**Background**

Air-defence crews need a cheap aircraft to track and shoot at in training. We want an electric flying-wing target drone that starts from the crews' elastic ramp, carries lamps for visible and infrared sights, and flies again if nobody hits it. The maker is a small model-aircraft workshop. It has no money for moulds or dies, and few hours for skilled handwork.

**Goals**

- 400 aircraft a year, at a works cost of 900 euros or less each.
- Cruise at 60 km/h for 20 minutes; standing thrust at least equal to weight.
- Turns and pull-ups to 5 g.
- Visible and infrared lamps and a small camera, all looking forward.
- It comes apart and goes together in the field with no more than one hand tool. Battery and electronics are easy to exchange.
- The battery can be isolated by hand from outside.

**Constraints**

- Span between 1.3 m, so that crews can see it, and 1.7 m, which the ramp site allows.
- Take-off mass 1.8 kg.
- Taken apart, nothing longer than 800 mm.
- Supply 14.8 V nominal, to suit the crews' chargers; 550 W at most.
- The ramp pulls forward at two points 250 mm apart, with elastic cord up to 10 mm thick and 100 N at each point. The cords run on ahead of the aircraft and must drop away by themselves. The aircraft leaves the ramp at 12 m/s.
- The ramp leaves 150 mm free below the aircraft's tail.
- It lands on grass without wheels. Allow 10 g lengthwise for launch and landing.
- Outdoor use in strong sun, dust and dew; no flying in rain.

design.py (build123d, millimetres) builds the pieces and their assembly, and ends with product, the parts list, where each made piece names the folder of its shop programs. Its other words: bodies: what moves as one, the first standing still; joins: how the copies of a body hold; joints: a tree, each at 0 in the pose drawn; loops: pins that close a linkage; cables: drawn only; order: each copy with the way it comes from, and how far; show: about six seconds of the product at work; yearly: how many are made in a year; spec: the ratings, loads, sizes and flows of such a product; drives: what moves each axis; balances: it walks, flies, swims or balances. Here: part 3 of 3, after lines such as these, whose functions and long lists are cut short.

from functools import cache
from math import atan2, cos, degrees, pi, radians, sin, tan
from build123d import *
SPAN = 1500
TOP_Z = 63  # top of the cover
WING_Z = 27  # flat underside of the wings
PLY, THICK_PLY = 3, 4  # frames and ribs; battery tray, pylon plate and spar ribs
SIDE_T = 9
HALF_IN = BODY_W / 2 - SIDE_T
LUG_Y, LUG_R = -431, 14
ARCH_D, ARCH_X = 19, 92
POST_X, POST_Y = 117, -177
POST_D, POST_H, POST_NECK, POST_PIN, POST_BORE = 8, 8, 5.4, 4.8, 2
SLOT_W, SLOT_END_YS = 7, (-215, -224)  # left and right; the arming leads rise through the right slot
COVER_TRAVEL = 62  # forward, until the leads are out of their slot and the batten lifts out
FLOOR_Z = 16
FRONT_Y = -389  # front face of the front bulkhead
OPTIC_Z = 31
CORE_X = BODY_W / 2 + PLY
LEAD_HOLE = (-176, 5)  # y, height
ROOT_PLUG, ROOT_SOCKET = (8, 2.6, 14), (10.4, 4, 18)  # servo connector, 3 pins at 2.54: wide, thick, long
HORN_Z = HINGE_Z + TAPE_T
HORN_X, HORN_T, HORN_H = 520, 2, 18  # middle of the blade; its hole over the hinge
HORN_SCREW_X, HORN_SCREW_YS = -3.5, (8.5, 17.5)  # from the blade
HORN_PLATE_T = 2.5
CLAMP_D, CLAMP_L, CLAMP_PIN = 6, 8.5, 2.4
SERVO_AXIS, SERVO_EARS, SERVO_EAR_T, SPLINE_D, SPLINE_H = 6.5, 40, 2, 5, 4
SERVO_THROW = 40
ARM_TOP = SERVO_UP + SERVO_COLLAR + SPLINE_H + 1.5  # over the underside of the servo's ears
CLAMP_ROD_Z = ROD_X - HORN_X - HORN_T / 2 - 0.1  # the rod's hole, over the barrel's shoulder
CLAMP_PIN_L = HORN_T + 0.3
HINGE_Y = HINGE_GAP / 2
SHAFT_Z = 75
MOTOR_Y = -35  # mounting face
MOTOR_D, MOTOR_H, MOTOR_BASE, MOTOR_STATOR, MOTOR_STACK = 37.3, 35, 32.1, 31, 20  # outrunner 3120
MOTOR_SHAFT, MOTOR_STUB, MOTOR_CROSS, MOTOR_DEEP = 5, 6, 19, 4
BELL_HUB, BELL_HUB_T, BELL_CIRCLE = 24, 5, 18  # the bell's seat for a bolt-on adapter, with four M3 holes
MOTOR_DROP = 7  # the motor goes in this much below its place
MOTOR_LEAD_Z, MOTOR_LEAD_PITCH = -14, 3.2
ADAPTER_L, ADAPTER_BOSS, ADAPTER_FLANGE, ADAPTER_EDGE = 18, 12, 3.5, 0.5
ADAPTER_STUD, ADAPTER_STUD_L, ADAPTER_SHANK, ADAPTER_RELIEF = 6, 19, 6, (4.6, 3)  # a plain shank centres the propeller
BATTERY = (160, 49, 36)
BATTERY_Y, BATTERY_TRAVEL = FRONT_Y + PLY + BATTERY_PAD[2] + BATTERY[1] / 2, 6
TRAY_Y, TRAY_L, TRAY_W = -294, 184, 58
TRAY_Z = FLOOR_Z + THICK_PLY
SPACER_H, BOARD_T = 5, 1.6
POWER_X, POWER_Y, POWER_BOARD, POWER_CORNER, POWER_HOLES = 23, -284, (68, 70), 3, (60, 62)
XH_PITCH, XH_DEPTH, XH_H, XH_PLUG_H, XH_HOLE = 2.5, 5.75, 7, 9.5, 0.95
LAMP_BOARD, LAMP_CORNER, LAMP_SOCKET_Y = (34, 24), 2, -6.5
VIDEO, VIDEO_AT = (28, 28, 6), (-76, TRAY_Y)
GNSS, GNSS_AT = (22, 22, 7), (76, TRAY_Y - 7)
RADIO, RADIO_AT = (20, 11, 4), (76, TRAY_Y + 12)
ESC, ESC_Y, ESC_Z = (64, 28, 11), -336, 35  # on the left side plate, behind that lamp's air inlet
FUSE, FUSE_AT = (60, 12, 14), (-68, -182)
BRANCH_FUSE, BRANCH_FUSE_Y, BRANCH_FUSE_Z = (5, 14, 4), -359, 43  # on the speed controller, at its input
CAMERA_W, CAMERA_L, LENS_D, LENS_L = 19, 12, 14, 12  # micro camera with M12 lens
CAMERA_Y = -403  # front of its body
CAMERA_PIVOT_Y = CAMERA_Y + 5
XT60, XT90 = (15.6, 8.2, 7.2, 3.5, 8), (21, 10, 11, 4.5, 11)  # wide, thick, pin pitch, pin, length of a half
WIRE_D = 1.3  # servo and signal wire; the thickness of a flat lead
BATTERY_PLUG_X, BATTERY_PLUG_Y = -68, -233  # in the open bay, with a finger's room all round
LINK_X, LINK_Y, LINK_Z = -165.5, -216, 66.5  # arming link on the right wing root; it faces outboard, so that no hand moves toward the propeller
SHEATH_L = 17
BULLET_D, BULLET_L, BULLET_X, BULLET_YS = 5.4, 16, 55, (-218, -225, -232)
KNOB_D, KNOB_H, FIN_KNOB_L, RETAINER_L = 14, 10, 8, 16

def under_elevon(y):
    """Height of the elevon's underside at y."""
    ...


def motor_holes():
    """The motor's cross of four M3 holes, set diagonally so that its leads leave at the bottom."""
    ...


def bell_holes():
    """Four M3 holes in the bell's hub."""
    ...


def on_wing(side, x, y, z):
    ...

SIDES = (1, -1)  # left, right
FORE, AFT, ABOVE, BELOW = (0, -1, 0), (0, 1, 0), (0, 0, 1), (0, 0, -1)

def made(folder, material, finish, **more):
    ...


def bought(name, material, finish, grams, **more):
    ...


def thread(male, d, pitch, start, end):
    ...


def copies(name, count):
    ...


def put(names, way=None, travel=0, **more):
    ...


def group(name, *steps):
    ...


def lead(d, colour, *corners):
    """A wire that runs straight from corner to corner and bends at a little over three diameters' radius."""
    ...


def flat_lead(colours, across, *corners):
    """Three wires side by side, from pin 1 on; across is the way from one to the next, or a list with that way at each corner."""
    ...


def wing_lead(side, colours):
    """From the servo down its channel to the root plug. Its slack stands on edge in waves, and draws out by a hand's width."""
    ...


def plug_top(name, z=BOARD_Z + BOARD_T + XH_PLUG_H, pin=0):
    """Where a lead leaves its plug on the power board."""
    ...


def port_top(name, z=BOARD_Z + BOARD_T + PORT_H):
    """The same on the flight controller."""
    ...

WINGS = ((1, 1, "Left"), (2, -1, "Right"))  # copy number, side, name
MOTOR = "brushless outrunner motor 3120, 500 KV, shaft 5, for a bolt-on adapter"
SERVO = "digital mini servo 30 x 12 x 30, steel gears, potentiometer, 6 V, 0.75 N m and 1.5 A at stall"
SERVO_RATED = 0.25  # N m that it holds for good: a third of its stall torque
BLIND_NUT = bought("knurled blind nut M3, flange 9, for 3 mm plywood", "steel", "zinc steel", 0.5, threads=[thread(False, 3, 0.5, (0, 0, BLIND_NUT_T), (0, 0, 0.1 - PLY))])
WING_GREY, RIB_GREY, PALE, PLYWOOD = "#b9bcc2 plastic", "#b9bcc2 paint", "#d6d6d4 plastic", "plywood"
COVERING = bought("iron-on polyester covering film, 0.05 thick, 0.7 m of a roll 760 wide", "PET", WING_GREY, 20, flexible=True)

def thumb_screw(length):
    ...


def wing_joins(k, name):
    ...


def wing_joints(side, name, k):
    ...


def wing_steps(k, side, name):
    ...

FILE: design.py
def cables():
    floor_z, side_z, low_z, over_z, high_z, top_z = FLOOR_Z + XT60[1] / 2, TRAY_Z + 3, 44.5, 48, 51, 57.5  # levels at which the leads run; the batten passes over high_z
    plus_y, minus_y = (BATTERY_PLUG_Y + way * XT60[2] / 2 for way in (1, -1))
    socket_x, plug_x = BATTERY_PLUG_X - XT60[4], BATTERY_PLUG_X + XT60[4] + 5
    riser_x, sheath_x, link_end = 2 - POST_X, LINK_X + XT90[4] + SHEATH_L, LINK_X - XT90[4] - 5
    red_y, black_y = SLOT_END_YS[1] + 11, SLOT_END_YS[1] + 4.5
    esc_x, esc_face, esc_in, esc_out = HALF_IN - ESC[2] / 2, HALF_IN - ESC[2], ESC_Y - ESC[0] / 2, ESC_Y + ESC[0] / 2
    fuse_in, fuse_out = (FUSE_AT[0] + way * FUSE[0] / 2 for way in (1, -1))
    unit_z, hole_y, hole_z, bullet_z = TRAY_Z + PLY, LEAD_HOLE[0], WING_Z + LEAD_HOLE[1], FLOOR_Z + BULLET_D / 2
    branch_x, branch_in, branch_out = esc_face - BRANCH_FUSE[0] / 2, BRANCH_FUSE_Y - BRANCH_FUSE[1] / 2, BRANCH_FUSE_Y + BRANCH_FUSE[1] / 2

    def to_controller(way):
        """Forward under the batten, over the speed controller and round into its front end."""
        x, end_x = 98 + 2.2 * way, esc_x + 2.2 * way
        return (x, -275, over_z), (x, -322, over_z), (end_x, -348, 56), (end_x, esc_in - 13.5, 56), (end_x, esc_in - 13.5, ESC_Z - 6), (end_x, esc_in, ESC_Z - 6)

    # The pack's leads and the harness both have slack, so that the battery plug lifts out of the bay
    wires = [
        lead(4, "red", (-BATTERY[0] / 2, BATTERY_Y + 13, 30), (-104, BATTERY_Y + 13, side_z), (-104, plus_y, side_z), (socket_x, plus_y, floor_z)),
        lead(4, "black", (-BATTERY[0] / 2, BATTERY_Y + 20, 30), (-98, BATTERY_Y + 20, side_z), (-98, minus_y, side_z), (socket_x, minus_y, floor_z)),
        lead(4, "red", (plug_x, plus_y, floor_z), (-18, plus_y, floor_z), (-18, FUSE_AT[1], floor_z), (fuse_in, FUSE_AT[1], floor_z)),
        lead(4, "red", (fuse_out, FUSE_AT[1], floor_z), (riser_x, FUSE_AT[1], floor_z), (riser_x, red_y, floor_z), (riser_x, red_y, LINK_Z + 6), (sheath_x, red_y, LINK_Z + 1)),
        lead(3, "black", (link_end, LINK_Y + XT90[2] / 2, LINK_Z), (link_end - 20, LINK_Y + 8, LINK_Z + 3), (link_end - 20, LINK_Y - 21, LINK_Z + 3),
             (link_end + 8, LINK_Y - 21, LINK_Z), (link_end + 11, LINK_Y - XT90[0] / 2, LINK_Z)),
        lead(4, "black", (sheath_x, black_y, LINK_Z + 1), (riser_x, black_y, LINK_Z + 6), (riser_x, black_y, 40), (-85, -205, low_z + 1), (-60, -195, low_z + 1), (70, -195, low_z + 1),
             (90, -235, over_z), *to_controller(1)),
        lead(4, "black", (plug_x, minus_y, floor_z), (-20, minus_y, floor_z), (20, minus_y, over_z), (78, minus_y, over_z), *to_controller(-1)),
    ]
    for way, y, colour in zip((-1, 0, 1), BULLET_YS, ("red", "yellow", "black")):
        z, x, motor_x, motor_z = ESC_Z - 3 + 6 * way, 96 - 4 * way, way * MOTOR_LEAD_PITCH, SHAFT_Z + MOTOR_LEAD_Z
        wires += [lead(3, colour, (esc_x, esc_out, z), (esc_x, esc_out + 10, z), (x, -262, side_z), (x, y, bullet_z), (BULLET_X + BULLET_L / 2, y, bullet_z)),
                  lead(3, colour, (BULLET_X - BULLET_L / 2, y, bullet_z), (-motor_x + 14, y, bullet_z), (-motor_x + 14, -192, bullet_z), (-motor_x + 10, -170, 39),
                       (-motor_x, -120, 41.5), (-motor_x, -72, 41), (-motor_x, -52, motor_z), (-motor_x, MOTOR_Y + MOTOR_DEEP + 0.4, motor_z))]
    tap_x = HALF_IN - 2.5
    wires.append(lead(1.6, "red", (tap_x, esc_in, BRANCH_FUSE_Z), (tap_x, esc_in - 6, BRANCH_FUSE_Z), (branch_x, esc_in - 6, BRANCH_FUSE_Z), (branch_x, branch_in, BRANCH_FUSE_Z)))
    for way, colour, start in ((-1, "red", ((branch_x, branch_out, BRANCH_FUSE_Z), (branch_x, branch_out + 6, BRANCH_FUSE_Z))),
                               (1, "black", ((esc_face, esc_in + 5, ESC_Z), (esc_face - 8, esc_in + 5, ESC_Z)))):
        pin, y = way * XH_PITCH / 2, POWER_Y + POWER_BOARD[1] / 2 + 8 - way
        wires.append(lead(1.6, colour, *start, (91 - way, -310, 40), (91 - way, -280, 40), (62, y, low_z), (plug_top("supply", pin=pin)[0], y, low_z),
                          plug_top("supply", low_z, pin), plug_top("supply", pin=pin)))
    servo_wires, lamp_wires = ("orange", "red", "brown"), ("white", "red", "black")  # pins 1 to 3 of every plug: pulse, plus, ground; white, plus, infrared
    for _, side, name in WINGS:
        servo, lamp, lamp_z = f"{name.lower()} servo", f"{name.lower()} lamp", OPTIC_Z + LAMP_SOCKET_Y
        wires += wing_lead(side, servo_wires)
        wires += flat_lead(servo_wires, (1, -side, 0), (side * (CORE_X - ROOT_SOCKET[2]), hole_y, hole_z), (side * 100, hole_y, hole_z), (side * 80, hole_y - 8, high_z),
                           (plug_top(servo)[0], -205, high_z), plug_top(servo, high_z), plug_top(servo))
        wires += flat_lead(lamp_wires, (1, side, 0), (side * ARCH_X, FRONT_Y + PLY + BOARD_T + XH_PLUG_H, lamp_z), (side * ARCH_X, -364, lamp_z),
                           (side * 86, -338, low_z), (side * 86, TRAY_Y - 26, low_z), plug_top(lamp, low_z), plug_top(lamp))
    gnss_x, video_x, camera_y, behind_y = GNSS_AT[0] - GNSS[0] / 2, VIDEO_AT[0] + VIDEO[0] / 2 - 1.5, CAMERA_Y + 9, FRONT_Y + PLY + 1.7
    return wires + [
        lead(WIRE_D, "grey", plug_top("autopilot"), plug_top("autopilot", low_z), port_top("power", low_z), port_top("power")),
        lead(WIRE_D, "white", port_top("esc"), port_top("esc", high_z), (-20, -268, high_z), (80, -292, high_z), (esc_face - 6, esc_out - 2, high_z), (esc_face - 6, esc_out - 2, ESC_Z),
             (esc_face, esc_out - 2, ESC_Z)),
        lead(WIRE_D, "grey", port_top("radio"), port_top("radio", over_z), (*RADIO_AT, over_z), (*RADIO_AT, unit_z + RADIO[2])),
        lead(WIRE_D, "grey", port_top("gnss"), port_top("gnss", over_z), (gnss_x - 5, GNSS_AT[1], over_z), (gnss_x - 5, GNSS_AT[1], unit_z + 1.5), (gnss_x, GNSS_AT[1], unit_z + 1.5)),
        lead(WIRE_D, "grey", port_top("video"), port_top("video", 40), (video_x, VIDEO_AT[1], 40), (video_x, VIDEO_AT[1], unit_z + VIDEO[2])),
        lead(WIRE_D, "yellow", (0, camera_y, OPTIC_Z + CAMERA_W / 2), (0, camera_y, top_z), (0, behind_y, top_z), (-88, behind_y, top_z), (-88, -340, over_z), (-88, TRAY_Y - 26, over_z),
             port_top("camera", over_z), port_top("camera")),  # round the battery, which lifts out freely
        lead(1.4, "black", (RADIO_AT[0] - 7, RADIO_AT[1] + RADIO[1] / 2, unit_z + 2), (RADIO_AT[0] - 7, -262, unit_z + 2), (85, -222, 36), (108, -205, 49), (POST_X, POST_Y, 49),
             (POST_X, POST_Y, 75), (POST_X - 6, POST_Y + 27, 84)),
        lead(1.4, "black", (VIDEO_AT[0] + 6, VIDEO_AT[1] + VIDEO[1] / 2, unit_z + 2), (VIDEO_AT[0] + 6, -270, unit_z + 2), (-93, -255, 40), (-95, -205, high_z), (-POST_X, POST_Y, high_z),
             (-POST_X, POST_Y, TOP_Z + POST_H)),
    ]


product = {
    "name": "Flying-wing target drone",
    "yearly": 400,
    "balances": True,
    "pieces": {
        # "foam" is solid expanded polypropylene of 30 g/L: each wing core weighs 73 g, the body 22 g and the whole aircraft 2,070 g
        "Foam body": made("foam_body", "foam", "white plastic"),
        "Left side plate": made("left_side_plate", PLYWOOD, "#dcdcd8 paint"),
        "Right side plate": made("right_side_plate", PLYWOOD, "#dcdcd8 paint"),
        "Front bulkhead": made("front_bulkhead", PLYWOOD, PLYWOOD),
        "Rear bulkhead": made("rear_bulkhead", PLYWOOD, PLYWOOD),
        "Cover rail": made("cover_rail", PLYWOOD, PLYWOOD),
        "Pylon plate": made("pylon_plate", PLYWOOD, PLYWOOD),
        "Pylon web": made("pylon_web", PLYWOOD, PLYWOOD),
        "Cover batten": made("cover_batten", PLYWOOD, PLYWOOD),
        "Battery tray": made("battery_tray", PLYWOOD, PLYWOOD),
        "Electronics tray": made("electronics_tray", PLYWOOD, PLYWOOD),
        "Battery pad": made("battery_pad", "foam", "dark grey plastic"),
        "Deck": made("deck", "ASA", "white plastic"),
        "Cover": made("cover", "ASA", "white plastic"),
        "Aerial post": made("aerial_post", "PA12", "black plastic"),
        "Left wing core": made("left_wing_core", "foam", WING_GREY),
        "Right wing core": made("right_wing_core", "foam", WING_GREY),
        "Spar rib": made("spar_rib", PLYWOOD, PLYWOOD),
        "Root rib": made("root_rib", PLYWOOD, RIB_GREY),
        "Tip rib": made("tip_rib", PLYWOOD, RIB_GREY),
        "Fin": made("fin", "ASA", "#8d8d8b plastic"),
        "Left elevon": made("left_elevon", "spruce", "#d6d6d4 paint"),
        "Right elevon": made("right_elevon", "spruce", "#d6d6d4 paint"),
        "Hinge tape": made("hinge_tape", "PET", PALE, flexible=True),
        "Servo frame": made("servo_frame", "ASA", "#b0b2b6 plastic"),
        "Servo cover": made("servo_cover", "ASA", "#b0b2b6 plastic"),
        "Pushrod": made("pushrod", "stainless spring steel 301", "stainless steel"),
        "Pylon": made("pylon", "ASA", "#c9c9c7 plastic"),
        "Motor plate": made("motor_plate", "aluminium 5052-H32", "aluminium"),
        "Propeller adapter": made("propeller_adapter", "aluminium 7075-T6", "aluminium", threads=[
            thread(True, ADAPTER_STUD, 1, (0, 0, ADAPTER_L + ADAPTER_SHANK + ADAPTER_RELIEF[1]), (0, 0, ADAPTER_L + ADAPTER_STUD_L)) | {"left": True}]),
        "Camera mount": made("camera_mount", "ASA", "black plastic"),
        "Lamp window": made("lamp_window", "PETG", "translucent white plastic"),
        "Power board": made("power_board", "FR4", "green"),
        "Lamp board": made("lamp_board", "FR4", "white"),

        "Left wing film": COVERING, "Right wing film": COVERING,
        "Main joiner": bought("carbon tube 12 x 10, 700 long, ends chamfered", "carbon fibre", "black plastic", 37),
        "Rear joiner": bought("carbon tube 8 x 6, 400 long, ends chamfered", "carbon fibre", "black plastic", 13.6),
        "Main sleeve": bought("glass-fibre sleeve for a 12 mm wing tube", "glass fibre", "#d8d0a8 plastic", 6),
        "Rear sleeve": bought("glass-fibre sleeve for an 8 mm wing tube", "glass fibre", "#d8d0a8 plastic", 1.3),
        "Front spar": bought("carbon strip 8 x 2, 634 long", "carbon fibre", "black plastic", 15),
        "Rear spar": bought("carbon strip 3 x 1, 608 long", "carbon fibre", "black plastic", 2.8),
        "Servo case": bought(SERVO, "PA6-GF30", "black plastic", 25),
        "Servo output": bought(SERVO, "steel", "zinc steel", 1, threads=[thread(False, 2, 0.4, (0, 0, ARM_TOP - 1.5), (0, 0, ARM_TOP - 2.5 - SPLINE_H))]),
        "Servo arm": bought("servo arm, 25 teeth, 18.5 mm, nylon", "PA6", "#8a8078 plastic", 0.4),
        "Left horn": bought("control horn 18 mm, left, nylon", "PA6", "#9a9a98 plastic", 0.7),
        "Right horn": bought("control horn 18 mm, right, nylon", "PA6", "#9a9a98 plastic", 0.7),
        "Horn plate": bought("backing plate for a control horn, nylon, two M2 holes", "PA6", "#9a9a98 plastic", 0.5, threads=[
            thread(False, 2, 0.4, (0, y, under_elevon(y)), (0, y, under_elevon(y) - HORN_PLATE_T)) for y in HORN_SCREW_YS]),
        "Rod clamp": bought("pushrod connector for 2 mm rod", "aluminium 6061-T6", "#c0281e anodised", 0.6, threads=[
            thread(True, 2, 0.4, (0, 0, -CLAMP_PIN_L), (0, 0, -CLAMP_PIN_L - 2.5)), thread(False, 3, 0.5, (0, 0, CLAMP_L), (0, 0, CLAMP_ROD_Z))]),
        "Motor base": bought(MOTOR, "aluminium 7075", "black anodised", 16, threads=[thread(False, 3, 0.5, (x, y, 0), (x, y, MOTOR_DEEP)) for x, y in motor_holes()]),
        "Motor windings": bought(MOTOR, "copper on silicon steel", "copper", 64),
        "Motor bell": bought(MOTOR, "aluminium and steel", "grey anodised", 60, threads=[thread(False, 3, 0.5, (x, y, MOTOR_H), (x, y, MOTOR_H - BELL_HUB_T)) for x, y in bell_holes()]),
        "Propeller nut": bought("nylon-insert nut M6, left-hand thread", "steel", "zinc steel", 2.4, threads=[thread(False, ADAPTER_STUD, 1, (0, 0, 0), (0, 0, 7)) | {"left": True}]),
        "Propeller": bought("two-blade propeller 14 x 7 inch, bore 6", "PA6-GF30", "black plastic", 22),
        "Speed controller": bought("brushless speed controller 60 A, 2 to 6 cells, with brake, current limit, telemetry and low-voltage cut-off", "FR4 and aluminium", "dark grey plastic", 55),

        "Phase plug": bought("bullet connector pair 3.5 mm, 60 A, in heat-shrink", "brass", "black plastic", 1.5),
        "Main fuse": bought("MIDI fuse 50 A 32 V, bolted between ring terminals in heat-shrink", "copper and PA6", "red plastic", 12),
        "Branch fuse": bought("in-line fuse 5 A 32 V, wire-ended, in heat-shrink", "copper and PA6", "red plastic", 0.6),
        "Battery": bought("lithium-polymer battery 4S 14.8 V 6 Ah 20 C, with protection and thermistor", "lithium polymer", "#2b4f9e plastic", 650),
        "Hook-and-loop tape": bought("self-adhesive hook-and-loop tape 25 x 55, both halves", "webbing", "black fabric", 0.9),
        "Battery strap": bought("hook-and-loop battery strap 20 x 450", "webbing", "black fabric", 4, flexible=True),
        "Battery socket": bought("XT60 socket, 60 A", "PA6", "yellow plastic", 3.5),
        "Harness plug": bought("XT60 plug, 60 A", "PA6", "yellow plastic", 3.5),
        "Link socket": bought("XT90 anti-spark socket, 90 A, with sheath", "PA6", "#f0b010 plastic", 7),
        "Link sheath": bought("XT90 anti-spark socket, 90 A, with sheath", "PA6", "black plastic", 1.5),
        "Arming plug": bought("XT90 plug, 90 A, bridged as arming switch", "PA6", "#f0b010 plastic", 7),
        "Link pad": bought("self-adhesive hook-and-loop pad 25 x 23", "webbing", "black fabric", 0.5),
        "Flight controller": bought("flight controller 36 x 36, 30.5 mm holes, 5 V, with gyro, accelerometer and barometer", "FR4", "black plastic", 9),
        "Radio receiver": bought("2.4 GHz control receiver, 5 V", "FR4", "dark grey plastic", 1.5),
        "GNSS receiver": bought("GNSS receiver 22 x 22 with patch aerial, 5 V", "FR4 and ceramic", "#b89868 plastic", 8),
        "Video transmitter": bought("5.8 GHz video transmitter 400 mW, 5 V", "FR4 and aluminium", "black anodised", 8),
        "Camera": bought("micro camera 19 x 19 with M12 lens, 5 V", "ABS", "black plastic", 6, threads=[
            thread(False, 2, 0.4, (side * CAMERA_W / 2, 0, CAMERA_Y - CAMERA_PIVOT_Y), (side * (CAMERA_W / 2 - 4), 0, CAMERA_Y - CAMERA_PIVOT_Y)) for side in SIDES]),
        "Supply socket": bought("JST XH socket, 2 pins, 3 A", "PA6", "white plastic", 0.2),
        "Supply plug": bought("JST XH plug, 2 pins, 3 A", "PA6", "white plastic", 0.2),
        "Lead socket": bought("JST XH socket, 3 pins, 3 A", "PA6", "white plastic", 0.3),
        "Lead plug": bought("JST XH plug, 3 pins, 3 A", "PA6", "white plastic", 0.3),
        "Control socket": bought("JST XH socket, 7 pins, 3 A", "PA6", "white plastic", 0.5),
        "Control plug": bought("JST XH plug, 7 pins, 3 A", "PA6", "white plastic", 0.5),
        "Root socket": bought("servo socket, 3 pins at 2.54, keyed, 3 A", "PA6", "black plastic", 0.6),
        "Root plug": bought("servo plug, 3 pins at 2.54, keyed, 3 A", "PA6", "black plastic", 0.4),

        "Wing retainer": thumb_screw(RETAINER_L), "Fin knob": thumb_screw(FIN_KNOB_L),
        "Rail nut": BLIND_NUT, "Root nut": BLIND_NUT, "Tip nut": BLIND_NUT, "Tray nut": BLIND_NUT,
        "Board spacer": bought("round spacer M3 x 5, bore 3.2, outside 6, nylon", "PA6", "natural white nylon", 0.115),
        # Motor, adapter, plate, pylon, tray, cover and fin screws have a nylon locking patch; set screws and clamp nuts go on with thread lock
        **{name: {"bought": size} for size, names in {
            "ISO7380 M3x6": ("Cover screw", "Fin screw", "Plate screw", "Motor screw"), "ISO7380 M3x8": ("Tray screw", "Adapter screw"), "ISO7380 M3x14": ("Board screw",),
            "ISO7380 M4x10": ("Pylon screw",), "ISO7045 M2x6": ("Arm screw", "Camera screw"), "TAPPING 2.2x13": ("Nose screw",),
            "ISO7045 M2x8": ("Horn screw",), "TAPPING 2.2x6.5": ("Servo cover screw",), "ISO4026 M3x4": ("Clamp screw",), "ISO4032 M2": ("Clamp nut",), "ISO10511 M3": ("Board nut",),
            "ISO7089 M3": ("Motor washer", "Tray washer"), "ISO7089 M4": ("Pylon washer",), "ISO7089 M6": ("Propeller washer",),
            "INSERT M3x5": ("Plate insert",), "INSERT M4x6": ("Pylon insert",)}.items() for name in names},
    },
    "bodies": {
        "frame": ["Foam body-1"],
        "rotor": ["Motor bell-1", "Propeller adapter-1", *copies("Adapter screw", 4), "Propeller-1", "Propeller washer-1", "Propeller nut-1"],
        **{f"{name.lower()} servo arm": [f"Servo output-{k}", f"Servo arm-{k}", f"Arm screw-{k}"] for k, _, name in WINGS},
        **{f"{name.lower()} pushrod": [f"Pushrod-{k}", f"Rod clamp-{k}", f"Clamp screw-{k}", f"Clamp nut-{k}"] for k, _, name in WINGS},
        **{f"{name.lower()} elevon": [f"{name} elevon-1", f"{name} horn-1", f"Horn plate-{k}", f"Horn screw-{2 * k - 1}", f"Horn screw-{2 * k}"] for k, _, name in WINGS},
    },
    "joins": [
        *[[f"{piece}-1", "Foam body-1", "glue"] for piece in ("Left side plate", "Right side plate", "Front bulkhead", "Rear bulkhead", "Pylon plate", "Battery tray", "Deck")],
        *[[f"{piece}-1", f"{name} side plate-1", "glue"] for _, _, name in WINGS
          for piece in ("Front bulkhead", "Rear bulkhead", "Battery tray", "Pylon plate", "Cover rail", "Deck", "Main joiner", "Rear joiner")],
        *[[web, f"{piece}-1", "glue"] for web in copies("Pylon web", 2) for piece in ("Pylon plate", "Rear bulkhead", "Rear joiner", "Deck")],
        ["Pylon plate-1", "Rear bulkhead-1", "glue"], ["Cover rail-1", "Rear bulkhead-1", "glue"], ["Deck-1", "Rear bulkhead-1", "glue"],
        ["Battery tray-1", "Front bulkhead-1", "glue"], ["Battery pad-1", "Front bulkhead-1", "glue"], ["Cover batten-1", "Cover-1", "glue"],
        *[[post, "Cover rail-1", "glue"] for post in copies("Aerial post", 2)],
        # Double-sided foam tape, which peels off
        ["Speed controller-1", "Left side plate-1", "glue"], ["Main fuse-1", "Foam body-1", "glue"], ["Branch fuse-1", "Speed controller-1", "glue"],
        *[[f"{unit}-1", "Electronics tray-1", "glue"] for unit in ("Video transmitter", "GNSS receiver", "Radio receiver")],
        # One half of each hook-and-loop tape is stuck to each side, so battery and arming socket pull off by hand
        *[[tape, piece, "glue"] for tape in copies("Hook-and-loop tape", 2) for piece in ("Battery tray-1", "Battery-1")],
        ["Link pad-1", "Right wing core-1", "glue"], ["Link pad-1", "Link sheath-1", "glue"],
        ["Battery strap-1", "Battery-1", "tie"], ["Battery strap-1", "Battery tray-1", "tie"],  # closed by its hook-and-loop overlap
        *[[nut, "Cover rail-1", "press"] for nut in copies("Rail nut", 2)],
        *[[nut, "Battery tray-1", "press"] for nut in copies("Tray nut", 4)],
        *[[insert, "Pylon-1", "press"] for insert in copies("Pylon insert", 4) + copies("Plate insert", 4)],  # knurled and melted in
        *[join for k, _, name in WINGS for join in wing_joins(k, name)],
        *[[socket, "Power board-1", "solder"] for socket in ("Supply socket-1", "Control socket-1", *copies("Lead socket", 4))],
        ["Lead socket-5", "Lamp board-1", "solder"], ["Lead socket-6", "Lamp board-2", "solder"],
        # Plugs hold by their spring contacts and detents, and part by hand
        *[[plug, plug.replace("plug", "socket"), "press"] for plug in ("Supply plug-1", "Control plug-1", *copies("Lead plug", 6))],
        ["Harness plug-1", "Battery socket-1", "press"], ["Arming plug-1", "Link socket-1", "press"],
    ],
    "joints": [
        # The disc reaches 103 below the skids: the propeller turns all round only on the ramp and in flight. It is braked on the approach and
        # let go before touchdown, so that the ground turns a low blade aside; it is a wearing part
        {"name": "propeller", "type": "hinge", "on": "frame", "moves": "rotor", "at": [0, MOTOR_Y, SHAFT_Z], "axis": list(FORE)},
        *[joint for k, side, name in WINGS for joint in wing_joints(side, name.lower(), k)],
    ],
    "loops": [{"between": [f"{name.lower()} pushrod", f"{name.lower()} elevon"], "at": list(on_wing(side, HORN_X, HINGE_Y, HORN_Z + HORN_H)), "axis": [1, 0, 0]} for _, side, name in WINGS],
    "drives": [
        {"joint": "propeller", "by": ["Motor windings-1", "Motor bell-1"], "rated": 0.55, "peak": 0.65, "speed": 46800},
        *[{"joint": f"{name.lower()} servo", "by": [f"Servo case-{k}", f"Servo output-{k}"], "rated": SERVO_RATED, "peak": 0.75, "speed": 350} for k, _, name in WINGS],
    ],
    # Battery rail: 4S pack with its own protection, 14.8 V (16.8 full), 33 A at most, on 12 AWG through the XT60 plug, the 50 A fuse and the arming plug to the 60 A
    #   speed controller, which is set to limit the motor to 30 A and cuts it when the cells run low. Both leads of the arming socket are positive, though one is black.
    #   Motor: three phase leads with bullet plugs from the speed controller. Power board: two 22 AWG leads from the controller's input, with a 5 A fuse at the tap; 2.2 A at most.
    # Servo rail: 5.8 V from the power board's 5 A converter, for the two servos alone (1.5 A each at stall; position from their own potentiometers).
    #   Each has a flat lead with a JST XH plug to a socket in the side plate, which takes the servo's own plug.
    # 5 V rail: the power board's 3 A converter, 1.5 A in all. It feeds, each by a flat lead with a JST XH plug, the left and right lamp board (0.2 A each; white and
    #   infrared, each switched by a MOSFET) and the flight controller (1.1 A with its units), whose lead also carries the two servo and the two lamp signals
    #   and the pack's voltage, divided by 11.
    # From the flight controller: throttle to the speed controller, whose lead brings back current, used charge and temperature for the low-battery warning and
    #   the return home; supply and data to receiver, GNSS, camera and video transmitter. Two aerials leave by the posts.
    # Stop: the hand controller's arm switch, or loss of radio contact, stops the motor; pulling the arming plug isolates the battery.
    "cables": cables(),
    "order": [
        put("Foam body-1"),
        group("battery tray", put("Battery tray-1"), put(copies("Tray nut", 4), BELOW, 10), put(copies("Hook-and-loop tape", 2), ABOVE, 10)),
        put("@battery tray", ABOVE, 60),
        group("camera", put("Camera mount-1"), put("Camera-1", AFT, 30), put("Camera screw-1", (1, 0, 0), 15), put("Camera screw-2", (-1, 0, 0), 15)),
        *[group(f"{name} lamp", put(f"Lamp board-{k}"), put(f"Lead socket-{k + 4}", AFT, 10)) for k, _, name in WINGS],
        group("nose frame", put("Front bulkhead-1"), put("@camera", FORE, 10), put(copies("Lamp window", 2), FORE, 10), put("@Left lamp", AFT, 10), put("@Right lamp", AFT, 10),
              put(copies("Nose screw", 6), AFT, 15), put("Battery pad-1", AFT, 10)),
        put("@nose frame", ABOVE, 60),
        group("tail frame", put("Pylon plate-1"), put(copies("Pylon web", 2), ABOVE, 10), put("Rear bulkhead-1", FORE, 10)),
        put("@tail frame", ABOVE, 60),
        *[put(f"{name} side plate-1", (side, 0, 0), 20) for _, side, name in WINGS],
        put(["Main joiner-1", "Rear joiner-1"], (1, 0, 0), 500),
        *[put(f"Root socket-{k}", (side, 0, 0), 25) for k, side, _ in WINGS],
        group("rail", put("Cover rail-1"), put(copies("Rail nut", 2), BELOW, 10), put(copies("Aerial post", 2), ABOVE, 10)),
        put("@rail", ABOVE, 20),
        put("Deck-1", ABOVE, 40),
        group("motor", put("Motor plate-1"), put(["Motor base-1", "Motor windings-1", "Motor bell-1"], AFT, 10), put(copies("Motor washer", 4), FORE, 10),
              put(copies("Motor screw", 4), FORE, 10)),
        group("pylon", put("Pylon-1"), put(copies("Pylon insert", 4), BELOW, 10), put(copies("Plate insert", 4), AFT, 40),
              put("@motor", path=[[0, 0, -MOTOR_DROP], [0, 40, 0]]), put(copies("Plate screw", 4), AFT, 40)),
        put("@pylon", ABOVE, 40),
        put(copies("Pylon washer", 4), BELOW, 30),
        put(copies("Pylon screw", 4), BELOW, 30),
        group("power board", put("Power board-1"), put(["Supply socket-1", "Control socket-1", *copies("Lead socket", 4)], ABOVE, 10)),
        group("electronics", put("Electronics tray-1"), put(copies("Board spacer", 8), ABOVE, 10), put("@power board", ABOVE, 10), put("Flight controller-1", ABOVE, 10),
              put(copies("Board screw", 8), BELOW, 20), put(copies("Board nut", 8), ABOVE, 10), put(["Video transmitter-1", "GNSS receiver-1", "Radio receiver-1"], ABOVE, 10)),
        put("@electronics", ABOVE, 60),
        put(copies("Tray washer", 4), ABOVE, 50),
        put(copies("Tray screw", 4), ABOVE, 50),
        group("speed controller", put("Speed controller-1"), put("Branch fuse-1", (-1, 0, 0), 10)),
        put("@speed controller", path=[[-2, 0, 0], [0, 0, 60]]),
        put("Main fuse-1", path=[[0, -30, 0], [0, 0, 60]]),
        put(["Harness plug-1", *copies("Phase plug", 3)], ABOVE, 60),
        *[step for k, side, name in WINGS for step in wing_steps(k, side, name)],
        put(["Supply plug-1", "Control plug-1", *copies("Lead plug", 4)], ABOVE, 40),
        put(["Lead plug-5", "Lead plug-6"], path=[[0, 15, 0], [0, 0, 50]]),
        put("Link pad-1", ABOVE, 10),
        put(["Link socket-1", "Link sheath-1"], ABOVE, 15),
        put("Battery-1", ABOVE, 60),
        put("Battery strap-1", in_place="threaded"),  # threaded through the tray before the battery goes in, and closed here
        put("Battery socket-1", path=[[-12, 0, 0], [0, 0, 60]]),
        group("cover", put("Cover-1"), put("Cover batten-1", BELOW, 10)),
        put("@cover", path=[[0, -COVER_TRAVEL, 0], [0, 0, 60]]),
        put(copies("Cover screw", 2), ABOVE, 10),
        put("Propeller adapter-1", AFT, 15),
        put(copies("Adapter screw", 4), AFT, 40),
        put("Propeller-1", AFT, 25),
        put("Propeller washer-1", AFT, 15),
        put("Propeller nut-1", AFT, 15),  # to 2.5 N m, against a bar in the adapter's cross hole
        put("Arming plug-1", (-1, 0, 0), 15),
    ],
    "show": [
        {"light": True, "move": {"propeller": 360}, "seconds": 1},
        *[{"move": {"propeller": 360 + 720 * k, "left servo": left * SERVO_THROW, "right servo": right * SERVO_THROW}, "seconds": 1, "steady": True}
          for k, (left, right) in enumerate(((1, 1), (-1, -1), (1, -1), (-1, 1), (0, 0)), 1)],
    ],
    "spec": {
        "grams": 1800,
        "size": [SPAN + 2 * KNOB_H, None, None], "volts": 14.8, "watts": 550, "use": "outdoor",
        # Each servo swings its elevon through 50 degrees against an air load of 0.3 N m
        "work": [{"drive": f"{name.lower()} servo", "by": "motor", "out": f"{name.lower()} elevon", "travel": 50, "newtons": 300, "rated": 1000 * SERVO_RATED} for _, _, name in WINGS],
        # The ramp's elastic pulls at both hooks, at 10 g
        "loads": [{"on": f"{name} side plate-1", "newtons": 100, "way": list(FORE), "at": [side * (HALF_IN + SIDE_T / 2), LUG_Y + LUG_R, LUG_R]} for _, side, name in WINGS],
    },
}
